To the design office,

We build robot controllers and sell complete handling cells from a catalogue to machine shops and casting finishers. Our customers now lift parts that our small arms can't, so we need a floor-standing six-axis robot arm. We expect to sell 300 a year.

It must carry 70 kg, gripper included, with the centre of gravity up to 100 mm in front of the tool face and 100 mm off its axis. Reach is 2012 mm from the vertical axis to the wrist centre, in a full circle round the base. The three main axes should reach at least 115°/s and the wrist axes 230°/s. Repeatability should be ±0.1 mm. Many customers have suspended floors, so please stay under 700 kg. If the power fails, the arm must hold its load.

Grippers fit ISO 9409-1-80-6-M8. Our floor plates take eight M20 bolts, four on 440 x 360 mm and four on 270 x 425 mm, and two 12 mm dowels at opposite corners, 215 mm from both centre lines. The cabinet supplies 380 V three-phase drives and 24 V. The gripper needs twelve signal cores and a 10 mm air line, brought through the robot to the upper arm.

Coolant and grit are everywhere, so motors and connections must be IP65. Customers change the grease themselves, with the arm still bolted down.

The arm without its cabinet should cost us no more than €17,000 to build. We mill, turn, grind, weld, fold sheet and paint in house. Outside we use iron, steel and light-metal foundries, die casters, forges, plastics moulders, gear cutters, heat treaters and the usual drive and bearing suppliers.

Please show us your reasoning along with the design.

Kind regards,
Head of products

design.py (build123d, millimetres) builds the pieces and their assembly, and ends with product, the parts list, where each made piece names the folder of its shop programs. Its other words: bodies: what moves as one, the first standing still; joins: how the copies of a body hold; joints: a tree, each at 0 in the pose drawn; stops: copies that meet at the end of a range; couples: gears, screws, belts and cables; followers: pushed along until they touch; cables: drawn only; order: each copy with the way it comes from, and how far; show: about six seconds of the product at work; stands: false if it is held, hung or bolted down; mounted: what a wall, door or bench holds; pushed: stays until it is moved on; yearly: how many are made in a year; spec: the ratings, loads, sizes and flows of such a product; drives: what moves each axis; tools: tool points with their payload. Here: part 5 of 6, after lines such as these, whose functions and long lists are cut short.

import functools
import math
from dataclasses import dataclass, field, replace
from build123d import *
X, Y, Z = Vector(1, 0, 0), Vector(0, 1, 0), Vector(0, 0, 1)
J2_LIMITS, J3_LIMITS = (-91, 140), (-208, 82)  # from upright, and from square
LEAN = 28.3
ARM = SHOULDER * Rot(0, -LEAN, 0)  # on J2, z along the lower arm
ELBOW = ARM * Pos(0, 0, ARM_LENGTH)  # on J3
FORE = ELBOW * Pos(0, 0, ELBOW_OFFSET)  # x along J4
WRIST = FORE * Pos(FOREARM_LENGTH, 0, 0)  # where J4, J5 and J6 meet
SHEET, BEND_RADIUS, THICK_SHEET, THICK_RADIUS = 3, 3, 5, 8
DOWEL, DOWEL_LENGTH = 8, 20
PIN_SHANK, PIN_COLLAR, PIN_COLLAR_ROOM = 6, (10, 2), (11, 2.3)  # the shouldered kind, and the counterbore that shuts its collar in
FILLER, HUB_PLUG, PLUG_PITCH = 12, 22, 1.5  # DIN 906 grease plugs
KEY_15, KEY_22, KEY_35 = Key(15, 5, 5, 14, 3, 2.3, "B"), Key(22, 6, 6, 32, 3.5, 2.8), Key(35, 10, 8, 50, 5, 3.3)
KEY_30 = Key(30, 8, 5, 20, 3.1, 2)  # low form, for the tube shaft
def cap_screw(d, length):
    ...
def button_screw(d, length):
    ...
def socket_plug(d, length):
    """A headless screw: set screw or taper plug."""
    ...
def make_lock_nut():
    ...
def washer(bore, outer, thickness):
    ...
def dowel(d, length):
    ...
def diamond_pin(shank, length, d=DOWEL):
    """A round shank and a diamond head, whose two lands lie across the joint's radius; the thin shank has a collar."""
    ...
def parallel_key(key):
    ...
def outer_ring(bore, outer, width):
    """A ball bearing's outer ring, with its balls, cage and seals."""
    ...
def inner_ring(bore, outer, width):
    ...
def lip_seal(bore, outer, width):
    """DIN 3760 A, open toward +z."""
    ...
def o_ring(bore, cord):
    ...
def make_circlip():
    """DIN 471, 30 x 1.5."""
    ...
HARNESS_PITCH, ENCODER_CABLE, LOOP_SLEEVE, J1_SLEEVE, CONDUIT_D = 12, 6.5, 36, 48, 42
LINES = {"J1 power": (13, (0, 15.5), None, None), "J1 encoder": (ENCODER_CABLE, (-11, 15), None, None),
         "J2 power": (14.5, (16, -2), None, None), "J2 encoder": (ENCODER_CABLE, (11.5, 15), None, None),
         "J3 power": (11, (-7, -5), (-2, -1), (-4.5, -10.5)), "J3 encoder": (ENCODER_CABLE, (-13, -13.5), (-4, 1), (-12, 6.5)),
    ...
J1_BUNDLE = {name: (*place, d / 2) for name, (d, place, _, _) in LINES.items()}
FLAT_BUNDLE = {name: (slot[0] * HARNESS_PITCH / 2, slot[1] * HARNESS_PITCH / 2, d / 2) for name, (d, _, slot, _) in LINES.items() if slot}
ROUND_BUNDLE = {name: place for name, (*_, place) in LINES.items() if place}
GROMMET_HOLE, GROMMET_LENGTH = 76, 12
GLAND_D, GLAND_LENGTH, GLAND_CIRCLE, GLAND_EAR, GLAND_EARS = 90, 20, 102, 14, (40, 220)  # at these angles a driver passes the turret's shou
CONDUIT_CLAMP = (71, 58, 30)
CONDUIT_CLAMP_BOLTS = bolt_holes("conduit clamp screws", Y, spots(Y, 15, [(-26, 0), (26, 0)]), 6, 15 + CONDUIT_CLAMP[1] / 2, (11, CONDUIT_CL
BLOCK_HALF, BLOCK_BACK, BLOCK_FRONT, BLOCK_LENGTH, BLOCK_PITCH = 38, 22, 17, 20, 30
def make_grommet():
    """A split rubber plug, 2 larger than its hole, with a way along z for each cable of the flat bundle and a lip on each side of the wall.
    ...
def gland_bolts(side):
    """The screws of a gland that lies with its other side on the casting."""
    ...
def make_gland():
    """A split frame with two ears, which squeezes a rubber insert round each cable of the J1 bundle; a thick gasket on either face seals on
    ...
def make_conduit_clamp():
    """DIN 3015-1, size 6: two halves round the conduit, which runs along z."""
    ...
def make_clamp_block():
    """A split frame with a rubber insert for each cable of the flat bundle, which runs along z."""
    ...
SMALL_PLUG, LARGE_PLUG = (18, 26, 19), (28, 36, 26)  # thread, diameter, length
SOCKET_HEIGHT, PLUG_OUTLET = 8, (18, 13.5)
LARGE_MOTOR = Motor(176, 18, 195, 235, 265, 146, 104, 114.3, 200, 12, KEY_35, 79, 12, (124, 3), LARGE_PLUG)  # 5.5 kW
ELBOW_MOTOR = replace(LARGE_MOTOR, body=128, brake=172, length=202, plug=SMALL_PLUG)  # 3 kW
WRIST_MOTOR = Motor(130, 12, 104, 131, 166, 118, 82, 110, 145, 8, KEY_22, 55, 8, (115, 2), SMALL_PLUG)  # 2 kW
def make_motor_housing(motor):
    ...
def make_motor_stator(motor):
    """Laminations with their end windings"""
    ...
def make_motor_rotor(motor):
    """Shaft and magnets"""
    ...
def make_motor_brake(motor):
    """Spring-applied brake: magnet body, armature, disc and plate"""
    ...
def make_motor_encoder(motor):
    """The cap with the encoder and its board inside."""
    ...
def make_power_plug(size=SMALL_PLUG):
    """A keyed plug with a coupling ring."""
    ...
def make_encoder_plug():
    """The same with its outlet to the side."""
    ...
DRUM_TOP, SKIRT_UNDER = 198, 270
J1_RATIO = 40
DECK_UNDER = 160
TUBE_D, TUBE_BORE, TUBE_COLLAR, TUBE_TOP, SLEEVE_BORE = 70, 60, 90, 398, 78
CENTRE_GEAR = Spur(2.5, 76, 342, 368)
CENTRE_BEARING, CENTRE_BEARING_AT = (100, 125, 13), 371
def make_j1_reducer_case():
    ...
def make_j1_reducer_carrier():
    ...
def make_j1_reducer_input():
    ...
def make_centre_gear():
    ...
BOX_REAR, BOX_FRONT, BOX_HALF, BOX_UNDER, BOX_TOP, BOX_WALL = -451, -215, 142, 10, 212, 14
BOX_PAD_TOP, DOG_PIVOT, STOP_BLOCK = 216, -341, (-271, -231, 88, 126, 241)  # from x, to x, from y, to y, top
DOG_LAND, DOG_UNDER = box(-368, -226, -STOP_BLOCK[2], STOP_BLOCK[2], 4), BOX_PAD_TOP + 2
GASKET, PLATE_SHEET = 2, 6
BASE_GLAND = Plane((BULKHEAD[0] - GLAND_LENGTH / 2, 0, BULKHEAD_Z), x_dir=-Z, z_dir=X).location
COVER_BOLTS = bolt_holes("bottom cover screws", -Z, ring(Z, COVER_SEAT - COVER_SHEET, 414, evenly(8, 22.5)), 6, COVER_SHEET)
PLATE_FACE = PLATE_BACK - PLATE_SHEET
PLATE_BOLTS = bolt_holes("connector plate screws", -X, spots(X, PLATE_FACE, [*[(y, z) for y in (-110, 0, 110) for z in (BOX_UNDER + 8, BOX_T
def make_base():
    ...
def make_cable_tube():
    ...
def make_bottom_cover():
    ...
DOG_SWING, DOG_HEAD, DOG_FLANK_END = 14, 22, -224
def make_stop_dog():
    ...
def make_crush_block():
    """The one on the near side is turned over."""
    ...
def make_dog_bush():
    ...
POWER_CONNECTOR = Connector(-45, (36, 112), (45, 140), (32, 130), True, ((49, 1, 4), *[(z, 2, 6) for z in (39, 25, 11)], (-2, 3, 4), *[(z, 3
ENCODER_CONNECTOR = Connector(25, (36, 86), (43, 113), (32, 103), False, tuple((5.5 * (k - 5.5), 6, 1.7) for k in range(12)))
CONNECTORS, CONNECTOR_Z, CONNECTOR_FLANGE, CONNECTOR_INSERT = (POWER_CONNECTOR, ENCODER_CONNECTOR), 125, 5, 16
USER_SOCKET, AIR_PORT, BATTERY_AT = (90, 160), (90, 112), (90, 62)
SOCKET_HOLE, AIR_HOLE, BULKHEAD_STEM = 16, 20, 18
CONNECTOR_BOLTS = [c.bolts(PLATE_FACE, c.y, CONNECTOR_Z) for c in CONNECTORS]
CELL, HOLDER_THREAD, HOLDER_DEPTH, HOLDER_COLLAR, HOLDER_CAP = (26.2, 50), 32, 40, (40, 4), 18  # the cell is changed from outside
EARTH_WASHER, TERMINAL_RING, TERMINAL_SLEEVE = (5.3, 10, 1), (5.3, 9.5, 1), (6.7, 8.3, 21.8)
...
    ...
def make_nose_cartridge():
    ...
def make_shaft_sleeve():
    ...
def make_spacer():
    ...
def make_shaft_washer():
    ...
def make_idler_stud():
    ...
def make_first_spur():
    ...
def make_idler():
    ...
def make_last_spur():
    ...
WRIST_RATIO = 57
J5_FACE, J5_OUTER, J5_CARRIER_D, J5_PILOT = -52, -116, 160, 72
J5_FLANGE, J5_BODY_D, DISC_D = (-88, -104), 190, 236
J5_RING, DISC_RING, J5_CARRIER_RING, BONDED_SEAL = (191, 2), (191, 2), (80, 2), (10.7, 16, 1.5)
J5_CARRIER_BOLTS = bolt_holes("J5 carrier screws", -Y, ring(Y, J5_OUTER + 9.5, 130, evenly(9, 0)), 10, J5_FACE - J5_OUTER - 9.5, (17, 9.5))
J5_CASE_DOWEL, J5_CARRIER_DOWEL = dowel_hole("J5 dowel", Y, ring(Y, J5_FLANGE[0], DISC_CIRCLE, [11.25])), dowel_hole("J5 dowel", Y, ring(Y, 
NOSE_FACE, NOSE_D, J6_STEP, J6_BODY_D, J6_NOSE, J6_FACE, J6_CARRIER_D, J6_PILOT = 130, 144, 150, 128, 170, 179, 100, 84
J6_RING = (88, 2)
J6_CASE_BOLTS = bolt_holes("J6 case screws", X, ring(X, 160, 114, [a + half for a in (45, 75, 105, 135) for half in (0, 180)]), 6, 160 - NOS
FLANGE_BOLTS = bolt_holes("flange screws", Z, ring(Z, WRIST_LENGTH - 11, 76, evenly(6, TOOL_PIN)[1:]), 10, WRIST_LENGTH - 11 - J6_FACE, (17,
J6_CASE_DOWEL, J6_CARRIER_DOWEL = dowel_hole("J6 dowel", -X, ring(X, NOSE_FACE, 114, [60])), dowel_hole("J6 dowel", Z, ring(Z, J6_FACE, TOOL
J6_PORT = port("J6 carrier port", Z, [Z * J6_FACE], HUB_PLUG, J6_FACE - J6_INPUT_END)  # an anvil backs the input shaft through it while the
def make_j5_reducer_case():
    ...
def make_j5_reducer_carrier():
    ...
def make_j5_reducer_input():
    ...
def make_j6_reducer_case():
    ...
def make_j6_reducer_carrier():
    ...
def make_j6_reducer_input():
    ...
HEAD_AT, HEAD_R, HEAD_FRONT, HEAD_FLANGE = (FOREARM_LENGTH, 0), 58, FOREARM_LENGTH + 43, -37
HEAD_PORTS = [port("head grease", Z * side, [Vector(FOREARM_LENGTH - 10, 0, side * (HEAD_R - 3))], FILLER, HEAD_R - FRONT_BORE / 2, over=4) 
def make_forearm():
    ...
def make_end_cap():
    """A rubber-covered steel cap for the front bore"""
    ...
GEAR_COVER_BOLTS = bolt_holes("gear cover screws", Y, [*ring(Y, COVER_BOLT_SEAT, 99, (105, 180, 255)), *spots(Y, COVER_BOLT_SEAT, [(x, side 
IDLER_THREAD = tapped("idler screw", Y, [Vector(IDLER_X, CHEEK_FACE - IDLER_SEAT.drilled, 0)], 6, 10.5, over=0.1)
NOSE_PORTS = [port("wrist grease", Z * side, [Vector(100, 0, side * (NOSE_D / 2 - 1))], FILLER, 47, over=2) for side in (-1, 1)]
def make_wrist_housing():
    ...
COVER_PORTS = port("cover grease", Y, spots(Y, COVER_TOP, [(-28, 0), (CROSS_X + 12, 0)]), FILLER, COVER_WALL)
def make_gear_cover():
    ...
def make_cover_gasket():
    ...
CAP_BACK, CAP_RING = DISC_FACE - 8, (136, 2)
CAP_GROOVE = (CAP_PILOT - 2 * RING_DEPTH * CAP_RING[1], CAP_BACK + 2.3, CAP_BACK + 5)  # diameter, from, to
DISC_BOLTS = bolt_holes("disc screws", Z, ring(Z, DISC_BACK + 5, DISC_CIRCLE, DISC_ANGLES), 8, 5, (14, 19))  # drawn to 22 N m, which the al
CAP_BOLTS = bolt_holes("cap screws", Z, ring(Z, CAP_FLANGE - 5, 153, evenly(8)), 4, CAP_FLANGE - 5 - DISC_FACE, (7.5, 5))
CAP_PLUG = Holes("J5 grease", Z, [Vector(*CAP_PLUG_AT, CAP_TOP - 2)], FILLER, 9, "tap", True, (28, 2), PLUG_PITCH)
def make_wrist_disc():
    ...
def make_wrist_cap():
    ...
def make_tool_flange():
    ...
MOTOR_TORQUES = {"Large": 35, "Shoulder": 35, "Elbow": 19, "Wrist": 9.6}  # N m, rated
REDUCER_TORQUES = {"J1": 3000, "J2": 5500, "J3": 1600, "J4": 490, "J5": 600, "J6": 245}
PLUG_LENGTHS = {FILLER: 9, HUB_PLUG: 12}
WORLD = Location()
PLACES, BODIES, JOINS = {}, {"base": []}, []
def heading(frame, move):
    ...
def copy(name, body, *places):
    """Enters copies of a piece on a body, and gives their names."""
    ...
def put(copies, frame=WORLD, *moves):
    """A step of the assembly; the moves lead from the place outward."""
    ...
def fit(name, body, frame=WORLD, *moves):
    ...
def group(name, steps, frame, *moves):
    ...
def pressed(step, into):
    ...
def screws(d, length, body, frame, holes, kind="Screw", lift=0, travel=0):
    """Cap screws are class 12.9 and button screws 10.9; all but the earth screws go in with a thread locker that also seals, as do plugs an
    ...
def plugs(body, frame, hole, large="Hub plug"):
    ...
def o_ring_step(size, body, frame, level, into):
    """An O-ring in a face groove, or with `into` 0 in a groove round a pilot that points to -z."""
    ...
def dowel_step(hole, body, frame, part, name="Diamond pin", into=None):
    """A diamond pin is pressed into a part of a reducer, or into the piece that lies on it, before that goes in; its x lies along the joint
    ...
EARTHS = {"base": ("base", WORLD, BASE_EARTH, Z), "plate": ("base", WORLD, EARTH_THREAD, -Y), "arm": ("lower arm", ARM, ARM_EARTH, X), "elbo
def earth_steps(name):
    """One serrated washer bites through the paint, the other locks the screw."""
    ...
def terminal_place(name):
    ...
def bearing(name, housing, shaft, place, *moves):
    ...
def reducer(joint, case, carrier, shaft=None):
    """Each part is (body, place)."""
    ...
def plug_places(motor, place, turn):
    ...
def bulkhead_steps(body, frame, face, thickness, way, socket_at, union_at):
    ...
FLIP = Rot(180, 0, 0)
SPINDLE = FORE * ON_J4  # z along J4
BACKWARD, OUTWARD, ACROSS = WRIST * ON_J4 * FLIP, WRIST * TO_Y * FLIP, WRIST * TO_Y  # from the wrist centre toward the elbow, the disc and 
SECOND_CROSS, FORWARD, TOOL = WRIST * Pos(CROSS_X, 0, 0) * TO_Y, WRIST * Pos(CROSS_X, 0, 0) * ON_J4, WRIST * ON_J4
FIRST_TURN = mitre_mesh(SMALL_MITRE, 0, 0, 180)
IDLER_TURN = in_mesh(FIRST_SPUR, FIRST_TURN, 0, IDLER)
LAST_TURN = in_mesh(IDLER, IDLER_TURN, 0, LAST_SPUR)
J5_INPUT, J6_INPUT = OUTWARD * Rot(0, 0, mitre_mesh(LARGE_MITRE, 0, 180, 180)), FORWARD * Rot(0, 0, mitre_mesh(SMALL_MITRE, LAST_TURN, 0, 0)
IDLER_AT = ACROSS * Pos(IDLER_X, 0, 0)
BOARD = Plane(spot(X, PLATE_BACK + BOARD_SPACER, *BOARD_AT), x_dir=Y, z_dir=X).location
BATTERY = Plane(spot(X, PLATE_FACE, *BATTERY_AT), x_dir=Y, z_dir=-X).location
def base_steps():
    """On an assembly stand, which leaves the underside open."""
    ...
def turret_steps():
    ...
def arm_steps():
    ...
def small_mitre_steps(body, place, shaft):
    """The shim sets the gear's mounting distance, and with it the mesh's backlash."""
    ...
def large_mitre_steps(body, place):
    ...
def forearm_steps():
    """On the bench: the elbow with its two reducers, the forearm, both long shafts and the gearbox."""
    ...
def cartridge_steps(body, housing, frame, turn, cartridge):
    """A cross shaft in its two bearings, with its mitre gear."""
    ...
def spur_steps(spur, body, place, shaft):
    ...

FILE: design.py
def wrist_steps():
    """The cheek's seal and bearing go in after the cartridge, from outside; the bearing is pressed by its inner ring, flush with the cartridge, and its outer ring floats."""
    j5_drive = [reducer("J5", ("wrist", WRIST), ("forearm", WRIST), ("J5 input", J5_INPUT)), o_ring_step(J5_RING, "wrist", ACROSS, J5_FLANGE[0], -1),
                o_ring_step(J5_CARRIER_RING, "forearm", ACROSS, J5_FACE, -1), put(copy("Bonded seal", "forearm", *[WRIST * place for place in J5_CARRIER_BOLTS.places]), WRIST, Y * -50),
                dowel_step(J5_CASE_DOWEL, "wrist", WRIST, "case"), dowel_step(J5_CARRIER_DOWEL, "forearm", WRIST, "carrier"), *large_mitre_steps("J5 input", J5_INPUT)]
    j6_drive = [reducer("J6", ("wrist", WRIST), ("tool", TOOL), ("J6 input", J6_INPUT)), o_ring_step(J6_RING, "wrist", TOOL, NOSE_FACE, 1),
                dowel_step(J6_CASE_DOWEL, "wrist", WRIST, "case"), *small_mitre_steps("J6 input", J6_INPUT, "J6 reducer input-1"), plugs("tool", TOOL, J6_PORT, "Carrier plug")]
    flange = [fit("Tool flange", "tool", TOOL), dowel_step(J6_CARRIER_DOWEL.opposite(), "tool", TOOL, "carrier", "Shouldered pin", "Tool flange-1")]  # no anvil reaches the back of the carrier
    idler = [fit("Idler", "idler", IDLER_AT * Rot(0, 0, IDLER_TURN)), bearing("Idler bearing", "idler", "wrist", IDLER_AT * Pos(0, 0, IDLER_BEARING_AT), Z * 20)]
    cap = [fit("Wrist cap", "wrist", OUTWARD), o_ring_step(CAP_RING, "wrist", OUTWARD, sum(CAP_GROOVE[1:]) / 2, 0)]
    JOINS.extend([["Idler bearing outer ring-1", "Idler-1", "press"], ["Cheek bearing inner ring-1", "Cartridge-1", "press"]])
    return [
        pressed(fit("End cap", "forearm", SPINDLE * Pos(0, 0, HEAD_FRONT), Z * 20), "Forearm-1"), *[plugs("forearm", FORE, hole) for hole in HEAD_PORTS],
        o_ring_step(CARTRIDGE_RING, "forearm", ACROSS, HEAD_SIDE, -1), fit("Wrist housing", "wrist", WRIST, X * 220),
        *group("J5 reducer", j5_drive, WRIST, Y * -110), screws(10, 70, "forearm", WRIST, J5_CARRIER_BOLTS, lift=BONDED_SEAL[2]), o_ring_step(DISC_RING, "wrist", ACROSS, J5_FLANGE[1], 1),
        fit("Wrist disc", "wrist", OUTWARD, Z * 60), screws(8, 40, "wrist", OUTWARD, DISC_BOLTS, "Painted screw"), *group("wrist cap", cap, OUTWARD, Z * 40), screws(4, 16, "wrist", OUTWARD, CAP_BOLTS, "Painted screw"),
        plugs("wrist", OUTWARD, CAP_PLUG), *cartridge_steps("first cross shaft", "forearm", ACROSS, FIRST_TURN, "Cartridge"), screws(4, 25, "forearm", ACROSS, CARTRIDGE_BOLTS),
        pressed(fit("Cheek seal", "wrist", ACROSS * Pos(0, 0, CHEEK_FACE - CHEEK_BEARING[2] - CHEEK_SEAL[2]), Z * 45), "Wrist housing-1"),
        bearing("Cheek bearing", "wrist", "forearm", ACROSS * Pos(0, 0, CHEEK_FACE - CHEEK_BEARING[2]), Z * 35),
        *cartridge_steps("second cross shaft", "wrist", SECOND_CROSS, LAST_TURN, "Nose cartridge"), screws(4, 12, "wrist", SECOND_CROSS, NOSE_CARTRIDGE_BOLTS),
        *spur_steps("First spur", "first cross shaft", ACROSS * Rot(0, 0, FIRST_TURN), "Cross shaft-1"), *spur_steps("Last spur", "second cross shaft", SECOND_CROSS * Rot(0, 0, LAST_TURN), "Cross shaft-2"),
        fit("Idler stud", "wrist", IDLER_AT, Z * 30), *group("idler", idler, ACROSS, Z * 30), fit("Idler washer", "wrist", IDLER_AT * Pos(0, 0, IDLER.end), Z * 15),
        screws(6, 30, "wrist", WRIST, IDLER_THREAD, lift=IDLER.end + IDLER_WASHER[2] - IDLER_THREAD.at[0].Y),
        fit("Cover gasket", "wrist", WRIST, Y * 40), fit("Gear cover", "wrist", WRIST, Y * 40), screws(5, 25, "wrist", WRIST, GEAR_COVER_BOLTS),
        *group("J6 reducer", j6_drive, WRIST, X * 60), screws(6, 45, "wrist", WRIST, J6_CASE_BOLTS), *[plugs("wrist", WRIST, hole) for hole in (COVER_PORTS, *NOSE_PORTS)],
        *group("tool flange", flange, TOOL, Z * 20), screws(10, 25, "tool", TOOL, FLANGE_BOLTS)]


def harness_steps():
    """The upper arm is bolted on, and the harness is drawn in from the box and fixed, from the base outward."""
    holder = [fit("Harness bracket", "elbow", FORE), fit("Clamp block", "elbow", FORE * ELBOW_BLOCK, Y * 12, Z * -30), screws(4, 10, "elbow", FORE, ELBOW_BLOCK_BOLTS)]
    saddle = [fit("Harness saddle", "lower arm", ARM), fit("Clamp block", "lower arm", ARM * SADDLE_BLOCK, Y * 50), screws(4, 10, "lower arm", ARM, SADDLE_BLOCK_BOLTS, "Button screw")]
    JOINS.append(["Window trim-1", "Lower arm-1", "snap"])
    return [
        screws(10, 35, "lower arm", ARM, J3_HUB_BOLTS, "Painted screw"), plugs("lower arm", ARM, J3_HUB_PLUG),
        fit("Harness grommet", "base", BASE_GLAND, Z * -240), screws(6, 30, "base", BASE_GLAND, gland_bolts(-1), travel=240),
        fit("Harness grommet", "turret", TURRET_GLAND, Z * 5), screws(6, 30, "turret", TURRET_GLAND, gland_bolts(1), travel=400),
        fit("Clamp block", "turret", TURRET_BLOCK, Y * 5, Z * 60), fit("Cable clamp", "turret", WORLD, Y * -20), screws(4, 12, "turret", WORLD, CLAMP_BOLTS, "Painted button screw"),
        fit("Conduit bracket", "turret", WORLD, Y * 20), screws(8, 16, "turret", WORLD, CONDUIT_BRACKET_BOLTS, "Painted button screw"),
        fit("Conduit clamp", "turret", CONDUIT_HELD, Y * 40), screws(6, 50, "turret", CONDUIT_HELD, CONDUIT_CLAMP_BOLTS),
        pressed(fit("Arm grommet", "lower arm", ARM * ARM_INLET, Z * -25), "Lower arm-1"),
        fit("Clamp block", "lower arm", ARM * ARM_BLOCK, Y * 110), screws(4, 25, "lower arm", ARM, ARM_BLOCK_BOLTS), fit("Window trim", "lower arm", ARM, Y * 25),
        *group("saddle", saddle, ARM, Y * 40), screws(5, 10, "lower arm", ARM, SADDLE_BOLTS, "Button screw"), *earth_steps("arm"),
        *group("harness bracket", holder, FORE, Y * 2, X * -80), screws(6, 12, "elbow", FORE, HARNESS_BOLTS), *earth_steps("elbow"),
        *[fit(name, body, at, Z * 20) for motor, body, place, turn in MOTORS
          for name, at in zip(("Large power plug" if motor.plug == LARGE_PLUG else "Power plug", "Encoder plug"), plug_places(motor, place, turn))],
        *[fit(f"{name.capitalize()} clip", "elbow", FORE * place, Z * 20) for name, place in CLIPS.items()], screws(5, 10, "elbow", FORE, CLIP_THREADS, "Button screw", lift=CLIP_BAND)]


def cover_steps():
    tray = [fit("Hood tray", "elbow", FORE), *bulkhead_steps("elbow", FORE, TRAY_X[1] + MID, SHEET, X, USER_OUTLET, AIR_OUTLET)]
    return [
        fit("Lower guard", "lower arm", ARM, Y * -40), fit("Upper guard", "lower arm", ARM, Y * -40), *[screws(5, 10, "lower arm", ARM, bolts, "Button screw") for bolts in GUARD_BOLTS],
        put(copy("Tie bridge", "lower arm", *[ARM * Plane((0, y, z), x_dir=X, z_dir=-Y).location for y, z in BRIDGES]), ARM, Y * -20),
        *[screws(3, 5, "lower arm", ARM, bolts, "Button screw") for bolts in BRIDGE_BOLTS],
        fit("J4 pointer", "elbow", FORE, Z * 30), screws(5, 10, "elbow", FORE, POINTER_BOLTS, "Painted button screw"),
        fit("Hood bracket", "elbow", FORE, Z * 80), screws(6, 10, "elbow", FORE, HOOD_BRACKET_BOLTS, "Painted button screw"), *group("tray", tray, FORE, Z * 40),
        screws(6, 16, "elbow", FORE, TRAY_BOLTS, "Painted screw"), fit("Lock nut", "elbow", FORE * Pos(TRAY_BOLTS.at[1] - Z * 2 * SHEET) * FLIP, Z * 12, Y * 60),
        fit("Hood", "elbow", FORE, Z * 90), screws(3, 6, "elbow", FORE, HOOD_BOLTS, "Button screw"),
        fit("Side guard", "elbow", FORE * SLANT, Y * -90), screws(6, 16, "elbow", FORE * SLANT, SIDE_GUARD_BOLTS, "Button screw"),
        fit("Bottom cover", "base", WORLD, Z * -30), screws(6, 12, "base", WORLD, COVER_BOLTS, "Button screw")]

def box_steps():
    plate = [fit("Connector plate", "base"), *[fit(name, "base", Pos(PLATE_FACE, c.y, CONNECTOR_Z), X * -30) for name, c in zip(("Base connector", "Encoder connector"), CONNECTORS)],
             *[screws(4, 10, "base", WORLD, bolts) for bolts in CONNECTOR_BOLTS],
             *bulkhead_steps("base", WORLD, PLATE_FACE, PLATE_SHEET, -X, USER_SOCKET, AIR_PORT), *earth_steps("plate"),
             fit("Earth bar", "base", WORLD, X * 20), screws(4, 16, "base", WORLD, BAR_BOLTS),
             fit("Battery holder", "base", BATTERY, Z * 50), fit("Holder nut", "base", BATTERY * Pos(0, 0, -PLATE_SHEET), Z * -45),
             put(copy("Board spacer", "base", *BOARD_THREADS.places), WORLD, X * 20), fit("Battery board", "base", BOARD, Z * 20), screws(3, 6, "base", BOARD, BOARD_HOLES)]
    return [
        *earth_steps("base"), fit("Plate gasket", "base", WORLD, X * -20),
        put(copy("Gasket spacer", "base", *[place * Pos(0, 0, PLATE_FACE - BOX_REAR) for place in PLATE_BOLTS.places]), WORLD, X * -20),
        *group("connector plate", plate, WORLD, X * -60), screws(6, 16, "base", WORLD, PLATE_BOLTS, "Painted button screw"),
        fit("Encoder battery", "base", BATTERY * Pos(0, 0, 4 - HOLDER_DEPTH), Z * 60), fit("Battery cap", "base", BATTERY, Z * 20)]


MOTORS = [(LARGE_MOTOR, "turret", J1_MOTOR, 0), (LARGE_MOTOR, "turret", J2_MOTOR, 180), (ELBOW_MOTOR, "elbow", FORE * J3_MOTOR, 0), *[(WRIST_MOTOR, "elbow", FORE * place, 180) for place in WRIST_MOTORS]]
ORDER = [*base_steps(), *turret_steps(), *arm_steps(), *group("upper arm", [*forearm_steps(), *wrist_steps()], WORLD, Y * 200), *harness_steps(), *cover_steps(), *box_steps()]

if __name__ == "__main__":
    assembly = Compound(children=[
        PLACES["Base"][0] * make_base(),  # Base-1
        PLACES["Turret"][0] * make_turret(),  # Turret-1
        PLACES["Lower arm"][0] * make_lower_arm(),  # Lower arm-1
        PLACES["Elbow housing"][0] * make_elbow_housing(),  # Elbow housing-1
        PLACES["Forearm"][0] * make_forearm(),  # Forearm-1
        PLACES["Wrist housing"][0] * make_wrist_housing(),  # Wrist housing-1
        PLACES["Motor plate"][0] * make_motor_plate(),  # Motor plate-1
        PLACES["Gear cover"][0] * make_gear_cover(),  # Gear cover-1
        PLACES["Wrist disc"][0] * make_wrist_disc(),  # Wrist disc-1
        PLACES["Wrist cap"][0] * make_wrist_cap(),  # Wrist cap-1
        PLACES["J4 collar"][0] * make_j4_collar(),  # J4 collar-1
        PLACES["Bottom cover"][0] * make_bottom_cover(),  # Bottom cover-1
        PLACES["Tie tab"][0] * make_tie_tab(),  # Tie tab-1
        PLACES["Cable clamp"][0] * make_cable_clamp(),  # Cable clamp-1
        PLACES["Hood tray"][0] * make_hood_tray(),  # Hood tray-1
        *[place * piece for piece in [make_lug_plate()] for place in PLACES["Lug plate"]],  # Lug plate
        PLACES["Lower guard"][0] * make_lower_guard(),  # Lower guard-1
        PLACES["Upper guard"][0] * make_upper_guard(),  # Upper guard-1
        *[place * piece for piece in [make_tie_bridge()] for place in PLACES["Tie bridge"]],  # Tie bridge
        PLACES["Hood"][0] * make_hood(),  # Hood-1
        PLACES["Connector plate"][0] * make_connector_plate(),  # Connector plate-1
        PLACES["Upright bracket"][0] * make_upright_bracket(),  # Upright bracket-1
        PLACES["J4 pointer"][0] * make_j4_pointer(),  # J4 pointer-1
        PLACES["Hose arm"][0] * make_hose_arm(),  # Hose arm-1
        PLACES["Side guard"][0] * make_side_guard(),  # Side guard-1
        PLACES["Hood bracket"][0] * make_hood_bracket(),  # Hood bracket-1
        PLACES["Harness bracket"][0] * make_harness_bracket(),  # Harness bracket-1
        PLACES["Harness saddle"][0] * make_harness_saddle(),  # Harness saddle-1
        PLACES["Conduit bracket"][0] * make_conduit_bracket(),  # Conduit bracket-1
        PLACES["Centre gear"][0] * make_centre_gear(),  # Centre gear-1
        PLACES["J1 pinion"][0] * make_j1_pinion(),  # J1 pinion-1
        PLACES["J4 gear"][0] * make_j4_gear(),  # J4 gear-1
        PLACES["J5 gear"][0] * make_j5_gear(),  # J5 gear-1
        PLACES["J6 gear"][0] * make_j6_gear(),  # J6 gear-1
        PLACES["J4 pinion"][0] * make_j4_pinion(),  # J4 pinion-1
        PLACES["J5 pinion"][0] * make_j5_pinion(),  # J5 pinion-1
        PLACES["J6 pinion"][0] * make_j6_pinion(),  # J6 pinion-1
        PLACES["First spur"][0] * make_first_spur(),  # First spur-1
        PLACES["Idler"][0] * make_idler(),  # Idler-1
        PLACES["Last spur"][0] * make_last_spur(),  # Last spur-1
        PLACES["Tube shaft"][0] * make_tube_shaft(),  # Tube shaft-1
        PLACES["Inner shaft"][0] * make_inner_shaft(),  # Inner shaft-1
        *[place * piece for piece in [make_cross_shaft()] for place in PLACES["Cross shaft"]],  # Cross shaft
        PLACES["Idler stud"][0] * make_idler_stud(),  # Idler stud-1
        PLACES["Cable tube"][0] * make_cable_tube(),  # Cable tube-1
        PLACES["Cartridge"][0] * make_cartridge(),  # Cartridge-1
        PLACES["Nose cartridge"][0] * make_nose_cartridge(),  # Nose cartridge-1
        PLACES["Shaft sleeve"][0] * make_shaft_sleeve(),  # Shaft sleeve-1
        *[place * piece for piece in [make_spacer()] for place in PLACES["Spacer"]],  # Spacer
        *[place * piece for piece in [make_shaft_washer()] for place in PLACES["Shaft washer"]],  # Shaft washer
        *[place * piece for piece in [make_pinion_washer()] for place in PLACES["Pinion washer"]],  # Pinion washer
        PLACES["J1 pinion washer"][0] * make_j1_pinion_washer(),  # J1 pinion washer-1
        *[place * piece for piece in [make_gasket_spacer()] for place in PLACES["Gasket spacer"]],  # Gasket spacer
        PLACES["Stop dog"][0] * make_stop_dog(),  # Stop dog-1
        *[place * piece for piece in [make_crush_block()] for place in PLACES["Crush block"]],  # Crush block
        PLACES["Dog bush"][0] * make_dog_bush(),  # Dog bush-1
        PLACES["Striker pin"][0] * make_striker_pin(),  # Striker pin-1
        PLACES["Stop post"][0] * make_stop_post(),  # Stop post-1
        *[place * piece for piece in [make_lug_sleeve()] for place in PLACES["Lug sleeve"]],  # Lug sleeve
        PLACES["Tool flange"][0] * make_tool_flange(),  # Tool flange-1
        PLACES["Plate gasket"][0] * make_plate_gasket(),  # Plate gasket-1
        PLACES["Cover gasket"][0] * make_cover_gasket(),  # Cover gasket-1
        PLACES["Battery board"][0] * make_battery_board(),  # Battery board-1
        PLACES["Large motor housing"][0] * make_motor_housing(LARGE_MOTOR),  # Large motor housing-1
        PLACES["Large motor stator"][0] * make_motor_stator(LARGE_MOTOR),  # Large motor stator-1
        PLACES["Large motor rotor"][0] * make_motor_rotor(LARGE_MOTOR),  # Large motor rotor-1
        PLACES["Large motor brake"][0] * make_motor_brake(LARGE_MOTOR),  # Large motor brake-1
        PLACES["Large motor encoder"][0] * make_motor_encoder(LARGE_MOTOR),  # Large motor encoder-1
        PLACES["Shoulder motor housing"][0] * make_motor_housing(LARGE_MOTOR),  # Shoulder motor housing-1
        PLACES["Shoulder motor stator"][0] * make_motor_stator(LARGE_MOTOR),  # Shoulder motor stator-1
        PLACES["Shoulder motor rotor"][0] * make_motor_rotor(LARGE_MOTOR),  # Shoulder motor rotor-1
        PLACES["Shoulder motor brake"][0] * make_motor_brake(LARGE_MOTOR),  # Shoulder motor brake-1
        PLACES["Shoulder motor encoder"][0] * make_motor_encoder(LARGE_MOTOR),  # Shoulder motor encoder-1
        PLACES["Elbow motor housing"][0] * make_motor_housing(ELBOW_MOTOR),  # Elbow motor housing-1
        PLACES["Elbow motor stator"][0] * make_motor_stator(ELBOW_MOTOR),  # Elbow motor stator-1
        PLACES["Elbow motor rotor"][0] * make_motor_rotor(ELBOW_MOTOR),  # Elbow motor rotor-1
        PLACES["Elbow motor brake"][0] * make_motor_brake(ELBOW_MOTOR),  # Elbow motor brake-1
        PLACES["Elbow motor encoder"][0] * make_motor_encoder(ELBOW_MOTOR),  # Elbow motor encoder-1
        *[place * piece for piece in [make_motor_housing(WRIST_MOTOR)] for place in PLACES["Wrist motor housing"]],  # Wrist motor housing
        *[place * piece for piece in [make_motor_stator(WRIST_MOTOR)] for place in PLACES["Wrist motor stator"]],  # Wrist motor stator
        *[place * piece for piece in [make_motor_rotor(WRIST_MOTOR)] for place in PLACES["Wrist motor rotor"]],  # Wrist motor rotor
        *[place * piece for piece in [make_motor_brake(WRIST_MOTOR)] for place in PLACES["Wrist motor brake"]],  # Wrist motor brake
        *[place * piece for piece in [make_motor_encoder(WRIST_MOTOR)] for place in PLACES["Wrist motor encoder"]],  # Wrist motor encoder
        PLACES["J1 reducer case"][0] * make_j1_reducer_case(),  # J1 reducer case-1
        PLACES["J1 reducer carrier"][0] * make_j1_reducer_carrier(),  # J1 reducer carrier-1
        PLACES["J1 reducer input"][0] * make_j1_reducer_input(),  # J1 reducer input-1
        PLACES["J2 reducer case"][0] * make_reducer_case(J2_REDUCER),  # J2 reducer case-1
        PLACES["J2 reducer carrier"][0] * make_reducer_carrier(J2_REDUCER),  # J2 reducer carrier-1
        PLACES["J2 reducer input"][0] * make_reducer_input(),  # J2 reducer input-1
        PLACES["J3 reducer case"][0] * make_reducer_case(J3_REDUCER),  # J3 reducer case-1
        PLACES["J3 reducer carrier"][0] * make_reducer_carrier(J3_REDUCER),  # J3 reducer carrier-1
        PLACES["J3 reducer input"][0] * make_reducer_input(),  # J3 reducer input-1
        PLACES["J4 reducer case"][0] * make_j4_reducer_case(),  # J4 reducer case-1
        PLACES["J4 reducer carrier"][0] * make_j4_reducer_carrier(),  # J4 reducer carrier-1
        PLACES["J4 reducer input"][0] * make_j4_reducer_input(),  # J4 reducer input-1
        PLACES["J5 reducer case"][0] * make_j5_reducer_case(),  # J5 reducer case-1
        PLACES["J5 reducer carrier"][0] * make_j5_reducer_carrier(),  # J5 reducer carrier-1
        PLACES["J5 reducer input"][0] * make_j5_reducer_input(),  # J5 reducer input-1
        PLACES["J6 reducer case"][0] * make_j6_reducer_case(),  # J6 reducer case-1
        PLACES["J6 reducer carrier"][0] * make_j6_reducer_carrier(),  # J6 reducer carrier-1
        PLACES["J6 reducer input"][0] * make_j6_reducer_input(),  # J6 reducer input-1
        PLACES["Centre bearing outer ring"][0] * outer_ring(*CENTRE_BEARING),  # Centre bearing outer ring-1
        PLACES["Centre bearing inner ring"][0] * inner_ring(*CENTRE_BEARING),  # Centre bearing inner ring-1
        PLACES["Cheek bearing outer ring"][0] * outer_ring(*CHEEK_BEARING),  # Cheek bearing outer ring-1
        PLACES["Cheek bearing inner ring"][0] * inner_ring(*CHEEK_BEARING),  # Cheek bearing inner ring-1
        PLACES["Tube rear bearing outer ring"][0] * outer_ring(*TUBE_REAR_BEARING),  # Tube rear bearing outer ring-1
        PLACES["Tube rear bearing inner ring"][0] * inner_ring(*TUBE_REAR_BEARING),  # Tube rear bearing inner ring-1
        *[place * piece for piece in [outer_ring(*TUBE_FRONT_BEARING)] for place in PLACES["Tube front bearing outer ring"]],  # Tube front bearing outer ring
        *[place * piece for piece in [inner_ring(*TUBE_FRONT_BEARING)] for place in PLACES["Tube front bearing inner ring"]],  # Tube front bearing inner ring
        PLACES["J4 gear bearing outer ring"][0] * outer_ring(*J4_BEARING),  # J4 gear bearing outer ring-1
        PLACES["J4 gear bearing inner ring"][0] * inner_ring(*J4_BEARING),  # J4 gear bearing inner ring-1
        PLACES["Steady bearing outer ring"][0] * outer_ring(*STEADY_BEARING),  # Steady bearing outer ring-1
        PLACES["Steady bearing inner ring"][0] * inner_ring(*STEADY_BEARING),  # Steady bearing inner ring-1
        PLACES["Inner shaft bearing outer ring"][0] * outer_ring(*INNER_BEARING),  # Inner shaft bearing outer ring-1
        PLACES["Inner shaft bearing inner ring"][0] * inner_ring(*INNER_BEARING),  # Inner shaft bearing inner ring-1
        PLACES["Inner front bearing outer ring"][0] * outer_ring(*CROSS_BEARING),  # Inner front bearing outer ring-1
        PLACES["Inner front bearing inner ring"][0] * inner_ring(*CROSS_BEARING),  # Inner front bearing inner ring-1
        *[place * piece for piece in [outer_ring(*CROSS_BEARING)] for place in PLACES["Cross shaft bearing outer ring"]],  # Cross shaft bearing outer ring
        *[place * piece for piece in [inner_ring(*CROSS_BEARING)] for place in PLACES["Cross shaft bearing inner ring"]],  # Cross shaft bearing inner ring
        PLACES["Idler bearing outer ring"][0] * outer_ring(*IDLER_BEARING),  # Idler bearing outer ring-1
        PLACES["Idler bearing inner ring"][0] * inner_ring(*IDLER_BEARING),  # Idler bearing inner ring-1
        PLACES["Tube seal"][0] * lip_seal(*TUBE_SEAL),  # Tube seal-1
        PLACES["Collar seal"][0] * lip_seal(*COLLAR_SEAL),  # Collar seal-1
        PLACES["Neck seal"][0] * lip_seal(*NECK_SEAL),  # Neck seal-1
        PLACES["Cheek seal"][0] * lip_seal(*CHEEK_SEAL),  # Cheek seal-1
        *[place * piece for piece in [make_mitre(LARGE_MITRE)] for place in PLACES["Large mitre gear"]],  # Large mitre gear
        *[place * piece for piece in [make_mitre(SMALL_MITRE)] for place in PLACES["Small mitre gear"]],  # Small mitre gear
        *[place * piece for piece in [washer(*SMALL_SHIM)] for place in PLACES["Small shim"]],  # Small shim
        *[place * piece for piece in [washer(*LARGE_SHIM)] for place in PLACES["Large shim"]],  # Large shim
        *[place * piece for piece in [make_power_plug(LARGE_PLUG)] for place in PLACES["Large power plug"]],  # Large power plug
        *[place * piece for piece in [make_power_plug()] for place in PLACES["Power plug"]],  # Power plug
        *[place * piece for piece in [make_encoder_plug()] for place in PLACES["Encoder plug"]],  # Encoder plug
        PLACES["Base connector"][0] * make_base_connector(POWER_CONNECTOR),  # Base connector-1
        PLACES["Encoder connector"][0] * make_base_connector(ENCODER_CONNECTOR),  # Encoder connector-1
        *[place * piece for piece in [bulkhead(SOCKET_HOLE, 11)] for place in PLACES["User socket"]],  # User socket
        *[place * piece for piece in [bulkhead(AIR_HOLE, 10)] for place in PLACES["Air union"]],  # Air union
        *[place * piece for piece in [panel_nut(SOCKET_HOLE)] for place in PLACES["Socket nut"]],  # Socket nut
        *[place * piece for piece in [panel_nut(AIR_HOLE)] for place in PLACES["Union nut"]],  # Union nut
        PLACES["Battery holder"][0] * make_battery_holder(),  # Battery holder-1
        PLACES["Battery cap"][0] * make_battery_cap(),  # Battery cap-1
        PLACES["Holder nut"][0] * panel_nut(HOLDER_THREAD),  # Holder nut-1
        PLACES["Encoder battery"][0] * make_cell(),  # Encoder battery-1
        *[place * piece for piece in [make_ring_terminal()] for place in PLACES["Ring terminal"]],  # Ring terminal
        *[place * piece for piece in [washer(*EARTH_WASHER)] for place in PLACES["Earth washer"]],  # Earth washer
        PLACES["Earth bar"][0] * make_earth_bar(),  # Earth bar-1
        PLACES["Idler washer"][0] * washer(*IDLER_WASHER),  # Idler washer-1
        *[place * piece for piece in [washer(*BONDED_SEAL)] for place in PLACES["Bonded seal"]],  # Bonded seal
        PLACES["Lock nut"][0] * make_lock_nut(),  # Lock nut-1
        PLACES["Plate ring"][0] * make_plate_ring(),  # Plate ring-1
        *[place * piece for piece in [make_gland()] for place in PLACES["Harness grommet"]],  # Harness grommet
        PLACES["Arm grommet"][0] * make_grommet(),  # Arm grommet-1
        PLACES["Conduit clamp"][0] * make_conduit_clamp(),  # Conduit clamp-1
        *[place * piece for piece in [make_clamp_block()] for place in PLACES["Clamp block"]],  # Clamp block
        PLACES["Window trim"][0] * make_window_trim(),  # Window trim-1
        *[place * piece for piece in [make_board_spacer()] for place in PLACES["Board spacer"]],  # Board spacer
        *[place * piece for piece in [make_buffer()] for place in PLACES["Buffer"]],  # Buffer
        PLACES["Post sleeve"][0] * washer(POST_SLEEVE_BORE, *POST_SLEEVE),  # Post sleeve-1
        PLACES["User clip"][0] * make_p_clip(LINES["user"][0]),  # User clip-1
        PLACES["Air clip"][0] * make_p_clip(LINES["air"][0]),  # Air clip-1
        PLACES["End cap"][0] * make_end_cap(),  # End cap-1
        PLACES["Wave spring"][0] * make_wave_spring(),  # Wave spring-1
        PLACES["Circlip"][0] * make_circlip(),  # Circlip-1
        PLACES["Dowel"][0] * dowel(DOWEL, DOWEL_LENGTH),  # Dowel-1
        *[place * piece for piece in [diamond_pin(DOWEL_LENGTH / 2, DOWEL_LENGTH)] for place in PLACES["Diamond pin"]],  # Diamond pin
        PLACES["Long dowel"][0] * diamond_pin(J4_CARRIER_DOWEL.depth, LONG_DOWEL),  # Long dowel-1
        *[place * piece for piece in [diamond_pin(DOWEL_LENGTH / 2, DOWEL_LENGTH, PIN_SHANK)] for place in PLACES["Shouldered pin"]],  # Shouldered pin
        *[place * piece for piece in [socket_plug(*SET_SCREW)] for place in PLACES["Set screw"]],  # Set screw
        *[place * piece for piece in [socket_plug(FILLER, PLUG_LENGTHS[FILLER])] for place in PLACES["Grease plug"]],  # Grease plug
        *[place * piece for piece in [socket_plug(HUB_PLUG, PLUG_LENGTHS[HUB_PLUG])] for place in PLACES["Hub plug"]],  # Hub plug
        PLACES["Carrier plug"][0] * socket_plug(HUB_PLUG, PLUG_LENGTHS[HUB_PLUG]),  # Carrier plug-1
        PLACES["Painted screw M12x75"][0] * cap_screw(12, 75),  # Painted screw M12x75-1
        *[place * piece for piece in [button_screw(5, 30)] for place in PLACES["Painted button screw M5x30"]],  # Painted button screw M5x30
        PLACES["O-ring 14x2"][0] * o_ring(14, 2),  # O-ring 14x2-1
        PLACES["O-ring 292x3"][0] * o_ring(292, 3),  # O-ring 292x3-1
        *[place * piece for piece in [o_ring(80, 2)] for place in PLACES["O-ring 80x2"]],  # O-ring 80x2
        *[place * piece for piece in [cap_screw(8, 30)] for place in PLACES["Screw M8x30"]],  # Screw M8x30
        *[place * piece for piece in [cap_screw(12, 75)] for place in PLACES["Screw M12x75"]],  # Screw M12x75
        *[place * piece for piece in [cap_screw(16, 50)] for place in PLACES["Screw M16x50"]],  # Screw M16x50
        *[place * piece for piece in [o_ring(124, 3)] for place in PLACES["O-ring 124x3"]],  # O-ring 124x3
        *[place * piece for piece in [parallel_key(KEY_35)] for place in PLACES["Key 10x8x50"]],  # Key 10x8x50
        PLACES["Screw M12x30"][0] * cap_screw(12, 30),  # Screw M12x30-1
        *[place * piece for piece in [cap_screw(12, 35)] for place in PLACES["Screw M12x35"]],  # Screw M12x35
        PLACES["O-ring 245x3"][0] * o_ring(245, 3),  # O-ring 245x3-1
        *[place * piece for piece in [o_ring(28, 2)] for place in PLACES["O-ring 28x2"]],  # O-ring 28x2
        *[place * piece for piece in [cap_screw(10, 45)] for place in PLACES["Screw M10x45"]],  # Screw M10x45
        *[place * piece for piece in [cap_screw(12, 50)] for place in PLACES["Screw M12x50"]],  # Screw M12x50
        *[place * piece for piece in [cap_screw(6, 16)] for place in PLACES["Painted screw M6x16"]],  # Painted screw M6x16
        *[place * piece for piece in [button_screw(5, 10)] for place in PLACES["Painted button screw M5x10"]],  # Painted button screw M5x10
        *[place * piece for piece in [cap_screw(10, 30)] for place in PLACES["Painted screw M10x30"]],  # Painted screw M10x30
        *[place * piece for piece in [cap_screw(10, 40)] for place in PLACES["Painted screw M10x40"]],  # Painted screw M10x40
        PLACES["O-ring 116x2"][0] * o_ring(116, 2),  # O-ring 116x2-1
        *[place * piece for piece in [o_ring(102, 2)] for place in PLACES["O-ring 102x2"]],  # O-ring 102x2
        *[place * piece for piece in [parallel_key(KEY_30)] for place in PLACES["Key 8x5x20"]],  # Key 8x5x20
        *[place * piece for piece in [parallel_key(KEY_15)] for place in PLACES["Key 5x5x14"]],  # Key 5x5x14
        *[place * piece for piece in [button_screw(5, 12)] for place in PLACES["Button screw M5x12"]],  # Button screw M5x12
        *[place * piece for piece in [button_screw(6, 12)] for place in PLACES["Button screw M6x12"]],  # Button screw M6x12
        *[place * piece for piece in [cap_screw(10, 120)] for place in PLACES["Screw M10x120"]],  # Screw M10x120
        *[place * piece for piece in [cap_screw(6, 30)] for place in PLACES["Screw M6x30"]],  # Screw M6x30
        *[place * piece for piece in [cap_screw(8, 25)] for place in PLACES["Screw M8x25"]],  # Screw M8x25
        *[place * piece for piece in [o_ring(115, 2)] for place in PLACES["O-ring 115x2"]],  # O-ring 115x2
        *[place * piece for piece in [parallel_key(KEY_22)] for place in PLACES["Key 6x6x32"]],  # Key 6x6x32
        PLACES["Screw M8x60"][0] * cap_screw(8, 60),  # Screw M8x60-1
        PLACES["Screw M8x20"][0] * cap_screw(8, 20),  # Screw M8x20-1
        PLACES["O-ring 180x3"][0] * o_ring(180, 3),  # O-ring 180x3-1
        *[place * piece for piece in [o_ring(191, 2)] for place in PLACES["O-ring 191x2"]],  # O-ring 191x2
        PLACES["O-ring 88x2"][0] * o_ring(88, 2),  # O-ring 88x2-1
        PLACES["O-ring 136x2"][0] * o_ring(136, 2),  # O-ring 136x2-1
        PLACES["O-ring 61x1.5"][0] * o_ring(61, 1.5),  # O-ring 61x1.5-1
        *[place * piece for piece in [cap_screw(10, 70)] for place in PLACES["Screw M10x70"]],  # Screw M10x70
        *[place * piece for piece in [cap_screw(8, 40)] for place in PLACES["Painted screw M8x40"]],  # Painted screw M8x40
        *[place * piece for piece in [cap_screw(4, 16)] for place in PLACES["Painted screw M4x16"]],  # Painted screw M4x16
        *[place * piece for piece in [cap_screw(4, 25)] for place in PLACES["Screw M4x25"]],  # Screw M4x25
        *[place * piece for piece in [cap_screw(4, 12)] for place in PLACES["Screw M4x12"]],  # Screw M4x12
        *[place * piece for piece in [cap_screw(5, 25)] for place in PLACES["Screw M5x25"]],  # Screw M5x25
        *[place * piece for piece in [cap_screw(6, 45)] for place in PLACES["Screw M6x45"]],  # Screw M6x45

        *[place * piece for piece in [cap_screw(10, 25)] for place in PLACES["Screw M10x25"]],  # Screw M10x25
        *[place * piece for piece in [cap_screw(4, 10)] for place in PLACES["Screw M4x10"]],  # Screw M4x10
        *[place * piece for piece in [cap_screw(10, 35)] for place in PLACES["Painted screw M10x35"]],  # Painted screw M10x35
        *[place * piece for piece in [button_screw(4, 12)] for place in PLACES["Painted button screw M4x12"]],  # Painted button screw M4x12
        *[place * piece for piece in [cap_screw(6, 12)] for place in PLACES["Screw M6x12"]],  # Screw M6x12
        *[place * piece for piece in [button_screw(5, 10)] for place in PLACES["Button screw M5x10"]],  # Button screw M5x10
        *[place * piece for piece in [button_screw(3, 5)] for place in PLACES["Button screw M3x5"]],  # Button screw M3x5
        *[place * piece for piece in [button_screw(6, 10)] for place in PLACES["Painted button screw M6x10"]],  # Painted button screw M6x10
        *[place * piece for piece in [button_screw(3, 6)] for place in PLACES["Button screw M3x6"]],  # Button screw M3x6
        *[place * piece for piece in [button_screw(6, 16)] for place in PLACES["Button screw M6x16"]],  # Button screw M6x16
        *[place * piece for piece in [button_screw(8, 16)] for place in PLACES["Painted button screw M8x16"]],  # Painted button screw M8x16
        *[place * piece for piece in [cap_screw(6, 50)] for place in PLACES["Screw M6x50"]],  # Screw M6x50
        *[place * piece for piece in [button_screw(4, 10)] for place in PLACES["Button screw M4x10"]],  # Button screw M4x10
        *[place * piece for piece in [cap_screw(4, 16)] for place in PLACES["Screw M4x16"]],  # Screw M4x16
        *[place * piece for piece in [cap_screw(5, 8)] for place in PLACES["Earth screw M5x8"]],  # Earth screw M5x8
        *[place * piece for piece in [cap_screw(3, 6)] for place in PLACES["Screw M3x6"]],  # Screw M3x6
        *[place * piece for piece in [button_screw(6, 16)] for place in PLACES["Painted button screw M6x16"]],  # Painted button screw M6x16
    ])

# ---------------------------------------------------------------- joints and drives

J2_RANGE = tuple(limit + LEAN for limit in J2_LIMITS)
REDUCER_EFFICIENCY, MESH_EFFICIENCY, OVERLOAD = 0.85, 0.98, 2.5
J2_OVERLOAD = 2  # its drive keeps the current within what the motor's plug bears


def hinge(name, on, moves, frame, axis=Z, limits=None):
    return {"name": name, "type": "hinge", "on": on, "moves": moves, "at": list(frame.position), "axis": list(heading(frame, axis)), **({"range": list(limits)} if limits else {})}


def couple(follows, drive, ratio, follower, driver, **kind):
    return {"follows": follows, "drive": drive, "ratio": ratio, "between": [follower, driver], **kind}


def drive(joint, size, number, speed, ratio, *meshes, overload=OVERLOAD):
    """It is rated at what its motor gives through the meshes (wheel, pinion) and the reducer, or at the reducer's own rating if that is less."""
    gain = ratio * REDUCER_EFFICIENCY * math.prod(MESH_EFFICIENCY * wheel.teeth / pinion.teeth for wheel, pinion in meshes)
    rated = min(REDUCER_TORQUES[joint], math.floor(MOTOR_TORQUES[size] * gain))
    return {"joint": joint, "by": [f"{size} motor stator-{number}", f"{size} motor rotor-{number}"], "rated": rated, "peak": overload * rated, "speed": speed, "brake": True}


JOINTS = [
    hinge("J1", "base", "turret", Pos(0, 0, SKIRT_UNDER), Z, (-180, 180)), hinge("J2", "turret", "lower arm", ARM, Y, J2_RANGE), hinge("J3", "lower arm", "elbow", ELBOW, Y, J3_LIMITS),
    hinge("J4", "elbow", "forearm", FORE * Pos(J4_FACE, 0, 0), X, (-360, 360)), hinge("J5", "forearm", "wrist", WRIST, Y, (-120, 120)), hinge("J6", "wrist", "tool", WRIST * Pos(J6_FACE, 0, 0), X, (-360, 360)),
    hinge("dog", "base", "dog", Pos(DOG_PIVOT, 0, DOG_UNDER), Z, (-DOG_SWING, DOG_SWING)),
    *[hinge(body, on, body, frame, axis) for body, on, frame, axis in (
        ("J1 input", "turret", Pos(0, 0, CENTRE_GEAR.start), Z), ("J1 rotor", "turret", J1_MOTOR, -Z), ("J2 rotor", "turret", J2_MOTOR, -Z), ("J3 rotor", "elbow", FORE * J3_MOTOR, -Z),
        *[(f"{joint} rotor", "elbow", FORE * place, Z) for joint, place in zip(("J4", "J5", "J6"), WRIST_MOTORS)],
        # the tube runs in the forearm and the J4 gear, the inner shaft in the tube, and the first cross shaft in the forearm; each hangs on the link of its spur gear
        ("J4 input", "elbow", SPINDLE * Pos(0, 0, J4_GEAR.end), Z), ("tube shaft", "elbow", SPINDLE * Pos(0, 0, J5_GEAR.end), Z), ("inner shaft", "elbow", SPINDLE * Pos(0, 0, J6_GEAR.end), Z),
        ("J5 input", "wrist", OUTWARD * Pos(0, 0, LARGE_MITRE.back), -Z), ("first cross shaft", "wrist", ACROSS * Pos(0, 0, HEAD_SIDE), Z), ("idler", "wrist", IDLER_AT * Pos(0, 0, IDLER.start), Z),
        ("second cross shaft", "wrist", SECOND_CROSS * Pos(0, 0, HEAD_SIDE), Z), ("J6 input", "wrist", FORWARD * Pos(0, 0, SMALL_MITRE.back), Z))]]

COUPLES = [
    *[couple(body, joint, ratio, f"{joint} reducer input-1", f"{joint} reducer carrier-1", unit=True) for body, joint, ratio in (
        ("J1 input", "J1", -J1_RATIO), ("J2 rotor", "J2", J2_REDUCER.ratio), ("J3 rotor", "J3", -J3_REDUCER.ratio), ("J4 input", "J4", J4_RATIO), ("J5 input", "J5", -WRIST_RATIO - 1), ("J6 input", "J6", WRIST_RATIO))],
    couple("J1 rotor", "J1 input", -CENTRE_GEAR.teeth / J1_PINION.teeth, "J1 pinion-1", "Centre gear-1"),
    # the wrist is a differential: the tube shaft also turns with J4, and the controller adds that turn; here it follows J5 alone
    couple("tube shaft", "J5 input", -WRIST_RATIO / (WRIST_RATIO + 1), "Large mitre gear-1", "Large mitre gear-2", planet=True),
    couple("second cross shaft", "J6 input", -1, "Small mitre gear-4", "Small mitre gear-2"),
    couple("idler", "second cross shaft", -LAST_SPUR.teeth / IDLER.teeth, "Idler-1", "Last spur-1"),
    couple("first cross shaft", "idler", -IDLER.teeth / FIRST_SPUR.teeth, "First spur-1", "Idler-1"),
    # the inner shaft also turns with J4 and J5; here it follows J6 alone
    couple("inner shaft", "first cross shaft", 1, "Small mitre gear-1", "Small mitre gear-3", planet=True),
    *[couple(f"{joint} rotor", shaft, -gear.teeth / pinion.teeth, f"{joint} pinion-1", f"{joint} gear-1") for joint, shaft, (gear, pinion) in zip(("J4", "J5", "J6"), ("J4 input", "tube shaft", "inner shaft"), WRIST_STAGES)]]

# ---------------------------------------------------------------- harness


def station(body, frame, point, way, wide):
    """A section of a bundle: its middle, its heading, and the way in which it is wide."""
    way = Vector(way).normalized()
    return body, frame * Plane(point, x_dir=Vector(wide) - way * way.dot(Vector(wide)), z_dir=way).location


def held(body, place, length):
    """The two faces of a grommet or clamp block."""
    return [(body, place * Pos(0, 0, side * length / 2)) for side in (-1, 1)]


# 540 of free length between the two screwed glands takes the twist of J1, 330 degrees a metre; the lines are robot cables, rated for 360.
IN_TUBE = [station("base", WORLD, (-90, 0, 62), X, -Z), station("base", WORLD, (0, 0, DECK_UNDER - 8), Z, X), station("base", WORLD, (0, 0, TUBE_TOP + 4), Z, X)]
THROUGH_J1 = [*held("base", BASE_GLAND, GLAND_LENGTH), *IN_TUBE[:2], *held("turret", TURRET_GLAND, GLAND_LENGTH)]
# The conduit runs still to its clamp on top of the shoulder. That lies in the middle of J2's range, so a loop of 830 is enough; the conduit carries it, 25 or more from turret and motors.
ROUND_J2 = [station("turret", WORLD, (-108, -11, 610), (2, 1, 9), X), station("turret", WORLD, (-55, 2, 690), (7, 3, 5), X), station("turret", WORLD, (20, 36, 709), (9, 3, 0), -Z),
            station("turret", WORLD, (106, 49, 709), X, -Z), *held("turret", CONDUIT_HELD, CONDUIT_CLAMP[2]), station("turret", WORLD, (134, 83, 891), (-8, 4, 2), Z),
            station("lower arm", ARM, (-41, 172, 358), (-6, 3, 6), X + Z), station("lower arm", ARM, (-95, 146, 464), (0, -6, 6), X), station("lower arm", ARM, (-52, 31, 484), (4, -7, -3), X),
            station("lower arm", ARM, (-3, -64, 398), (1, -8, -5), X)]
THROUGH_ARM = [*held("lower arm", ARM * ARM_INLET, GROMMET_LENGTH), station("lower arm", ARM, (10, -220, 405), (1, -3, 6), X), station("lower arm", ARM, (24, -236, 524), Z, X),
               *held("lower arm", ARM * ARM_BLOCK, BLOCK_LENGTH), station("lower arm", ARM, (WINDOW_X, -196, 660), Y, X), station("lower arm", ARM, (WINDOW_X, SADDLE_BLOCK.position.Y, 618), -Z, X),
               *held("lower arm", ARM * SADDLE_BLOCK, BLOCK_LENGTH)]
# A free loop of 760 hangs between the saddle and the elbow's motors; at J3's limits it bends to a radius of 60.
ROUND_J3 = [station("lower arm", ARM, (14, -144, 472), (-3, 2, -8), X), station("lower arm", ARM, (-62, -100, 390), (-7, 4, -3), -Z), station("lower arm", ARM, (-163, -43, 480), (0, -2, 9), -X),
            station("elbow", FORE, (-134, -126, -433), (1, -2, 9), -X), station("elbow", FORE, (-138, -80, -320), (0, 8, 4), -X)]
TO_ELBOW = [(held("turret", TURRET_BLOCK, BLOCK_LENGTH), FLAT_BUNDLE), (ROUND_J2, ROUND_BUNDLE), (THROUGH_ARM, FLAT_BUNDLE), (ROUND_J3, ROUND_BUNDLE),
            ([*held("elbow", FORE * ELBOW_BLOCK, BLOCK_LENGTH), ("elbow", FORE * ELBOW_BLOCK * Pos(0, 0, 22))], FLAT_BUNDLE)]


POWER_PINS = {"J1": 2, "J2": 5, "J3": 0, "J4": 1, "J5": 4, "J6": 3}  # the place of each motor's cable behind the power connector, from the top
EARTH_LEAD, EARTH_CORES, JACKET_END, BONDING_PLACE = 3.6, {"J1": 3.6, "J2": 4.2, "J3": 3.2, "J4": 2.6, "J5": 2.6, "J6": 2.6}, 14, (0, 14)


def at(body, frame, point, way):
    return [body, list((frame * Pos(point)).position), list(heading(frame, Vector(way).normalized()))]


def cable(d, through, finish="black rubber"):
    return {"d": d, "finish": finish, "through": through}


def line(name, start, branch, end):
    """From the connector plate through J1, and on to the elbow if it goes so far; then along its own branch."""
    trunk = [(THROUGH_J1, J1_BUNDLE), *TO_ELBOW * (name in FLAT_BUNDLE)]
    body, frame = ("elbow", FORE) if name in FLAT_BUNDLE else ("turret", WORLD)
    return cable(LINES[name][0], [at("base", WORLD, start, X), *[at(*section, (*bundle[name][:2], 0), Z) for sections, bundle in trunk for section in sections], *[at(body, frame, *point) for point in branch], end])


def motor_lines(joint, power_branch, encoder_pin, encoder_branch):
    motor, body, place, turn = MOTORS[int(joint[1]) - 1]
    power, encoder = plug_places(motor, place, turn)
    pin = lambda connector, k: (PLATE_FACE + CONNECTOR_INSERT, connector.y, CONNECTOR_Z + connector.window[1] / 8 * (3 - k))
    return [line(f"{joint} power", pin(POWER_CONNECTOR, POWER_PINS[joint]), power_branch, at(body, power, Z * motor.plug[2], -Z)),
            line(f"{joint} encoder", pin(ENCODER_CONNECTOR, encoder_pin), encoder_branch, at(body, encoder, (0, *PLUG_OUTLET), -Y))]


def tool_line(name, start, to_clip, from_clip, outlet):
    eye = (CLIPS[name] * Pos(CLIP_REACH, 0, LINES[name][0] / 2 + CLIP_BAND)).position
    branch = [*to_clip, *[(eye + Z * side * CLIP_WIDTH / 2, Z) for side in (-1, 1)], *from_clip]
    return line(name, (PLATE_FACE + BULKHEAD_STEM, *start), branch, at("elbow", FORE, (TRAY_X[1] + MID - BULKHEAD_STEM, *outlet), X))


def on_terminal(name, way):
    return at(EARTHS[name][0], terminal_place(name), (TERMINAL_SLEEVE[2], 0, TERMINAL_SLEEVE[0] / 2 - 0.5), way)


def on_bar(number, way):
    return at("base", WORLD, BAR_WAYS.at[number] - Y * BAR_WIDTH / 2, way)


def on_earth_contact(side):
    return at("base", WORLD, (PLATE_FACE + CONNECTOR_INSERT, POWER_CONNECTOR.y - 11, CONNECTOR_Z + side * 47), X)


def earth_lead(*through, d=EARTH_LEAD):
    return cable(d, list(through), "green plastic")


def earth_core(joint):
    """It leaves the jacket of a motor's cable behind the power connector, for the way of the earth bar that lies level with it."""
    number = len(BAR_WAYS.at) - 1 - POWER_PINS[joint]
    jacket = Vector(PLATE_FACE + CONNECTOR_INSERT + JACKET_END, POWER_CONNECTOR.y - LINES[f"{joint} power"][0] / 2, BAR_WAYS.at[number].Z)
    return cable(EARTH_CORES[joint], [at("base", WORLD, jacket, (-1, -2, 0)), on_bar(number, -Y)], "green plastic")


# Supply, all from the controller's cabinet (380 V three-phase, 21 kVA, with its fuses), whose stop button opens the drives' contactor and lets the brakes close:
#   six servo drives, 380 V: 21 A rated and 52 A peak for J1, 29 A and 58 A for J2, 12 A and 30 A for J3, 6.5 A and 16 A for J4 to J6 -> 18 pins of the power connector -> one cable a motor
#     (4 x 4 mm2 for J1, 4 x 6 mm2 for J2, 4 x 2.5 mm2 for J3, 4 x 1.5 mm2 for J4 to J6; the fourth core earths the motor, and through its bare flange the turret or the elbow)
#   earth, 4 mm2, one conductor to a terminal: one contact of the power connector -> a screw in the connector plate; the other -> 6 mm2 -> earth bar -> the fourth cores of the six motors,
#     and a screw in the base; a bonding lead across J3 -> the lower arm, which carries the harness but no motor
#   24 V, 6 A: the six brakes, each on an output of its drive, two pins of the power connector and a pair in its motor's power cable
#   5 V, 1.5 A: the six encoders and the motors' thermistors -> encoder connector -> one screened cable a motor
#   3.6 V, 1 mA: cell -> battery board (a fuse, and a diode and a resistor a channel) -> encoder connector -> the encoders' turn counters
#   the tool: twelve cores, 24 V 2 A, from the user socket to the socket under the hood; air at 6 bar, from union to union
CABLES = [
    *motor_lines("J1", [((-48, 13, 481), (-9, 0, 2)), ((-141, 17, 504), (-9, 5, 2))],
                 2, [((-40, 15, 459), -X), ((-135, 14, 459), (-9, 1, 0)), ((-170, 72, 446), (-1, 8, 0)), ((-163, 183, 570), (-1, 1, 9)), ((-180, 171, 631), (-5, -7, 9))]),
    *motor_lines("J2", [((20, 1, 448), (1, 1, 2)), ((45, 45, 464), (5, 8, 2))], 5, [((36, 29, 483), (5, 7, 2)), ((62, 76, 488), (3, 9, -1)), ((84, 170, 450), (3, 9, 1))]),
    *motor_lines("J3", [((-210, 88, -184), (-2, -1, 9)), ((-156, 58, -114), (3, -1, 0))], 0, [((-120, 60, -292), (-1, 7, 3))]),
    *motor_lines("J4", [((-140, 138, -284), (2, 3, 4)), ((-38, 195, -140), (7, 0, 9)), ((26, 184, -40), (4, -1, 8))],
                 1, [((-121, 142, -238), (1, 3, 4)), ((-48, 201, -76), (4, 1, 8))]),
    *motor_lines("J5", [((-150, 136, -272), (2, 9, 5)), ((-52, 222, -183), (3, 0, 2)), ((34, 178, -137), (5, -7, 5))],
                 4, [((-152, 112, -266), (3, 5, 6)), ((-80, 162, -179), (3, 1, 3))]),
    *motor_lines("J6", [((-162, 112, -254), (2, 5, 9)), ((-118, 120, -96), (1, -2, 6)), ((-84, 58, 32), (3, -3, 4)), ((-36, 32, 70), (9, -3, 4)), ((16, 16, 82), (9, -4, 0))],
                 3, [((-169, 124, -228), (0, 5, 9)), ((-142, 124, -80), (3, -3, 7)), ((-92, 52, 36), (4, -5, 8)), ((-28, -4, 96), (7, -7, 4))]),
    tool_line("user", USER_SOCKET, [((-123, 141, -224), (-1, 9, 4)), ((-30, 195, -110), (8, 1, 9)), ((65, 186, -6), (8, -3, 9))],
              [((97, 166, 146), (-3, -9, 8)), ((79, 55, 160), -Y), ((148, -54, 159), (9, -5, -1))], USER_OUTLET),
    tool_line("air", AIR_PORT, [((-67, 190, -222), (5, 9, 3)), ((6, 220, -106), (3, -4, 9)), ((47, 197, -7), (6, -2, 9))],
              [((52, 148, 151), (-2, -9, 5)), ((72, 51, 154), -Y), ((119, -19, 153), (9, -2, 1))], AIR_OUTLET),
    # a corrugated conduit at J2, and woven wrap-around sleeves in J1 and at J3, tied to the bundle at both ends, hold it together and take the rubbing; the lines slide in them
    *[cable(d, [at(*section, (0, 0, 0), Z) for section in run], finish) for d, run, finish in ((J1_SLEEVE, IN_TUBE, "black fabric"), (CONDUIT_D, ROUND_J2, "black plastic"), (LOOP_SLEEVE, ROUND_J3, "black fabric"))],
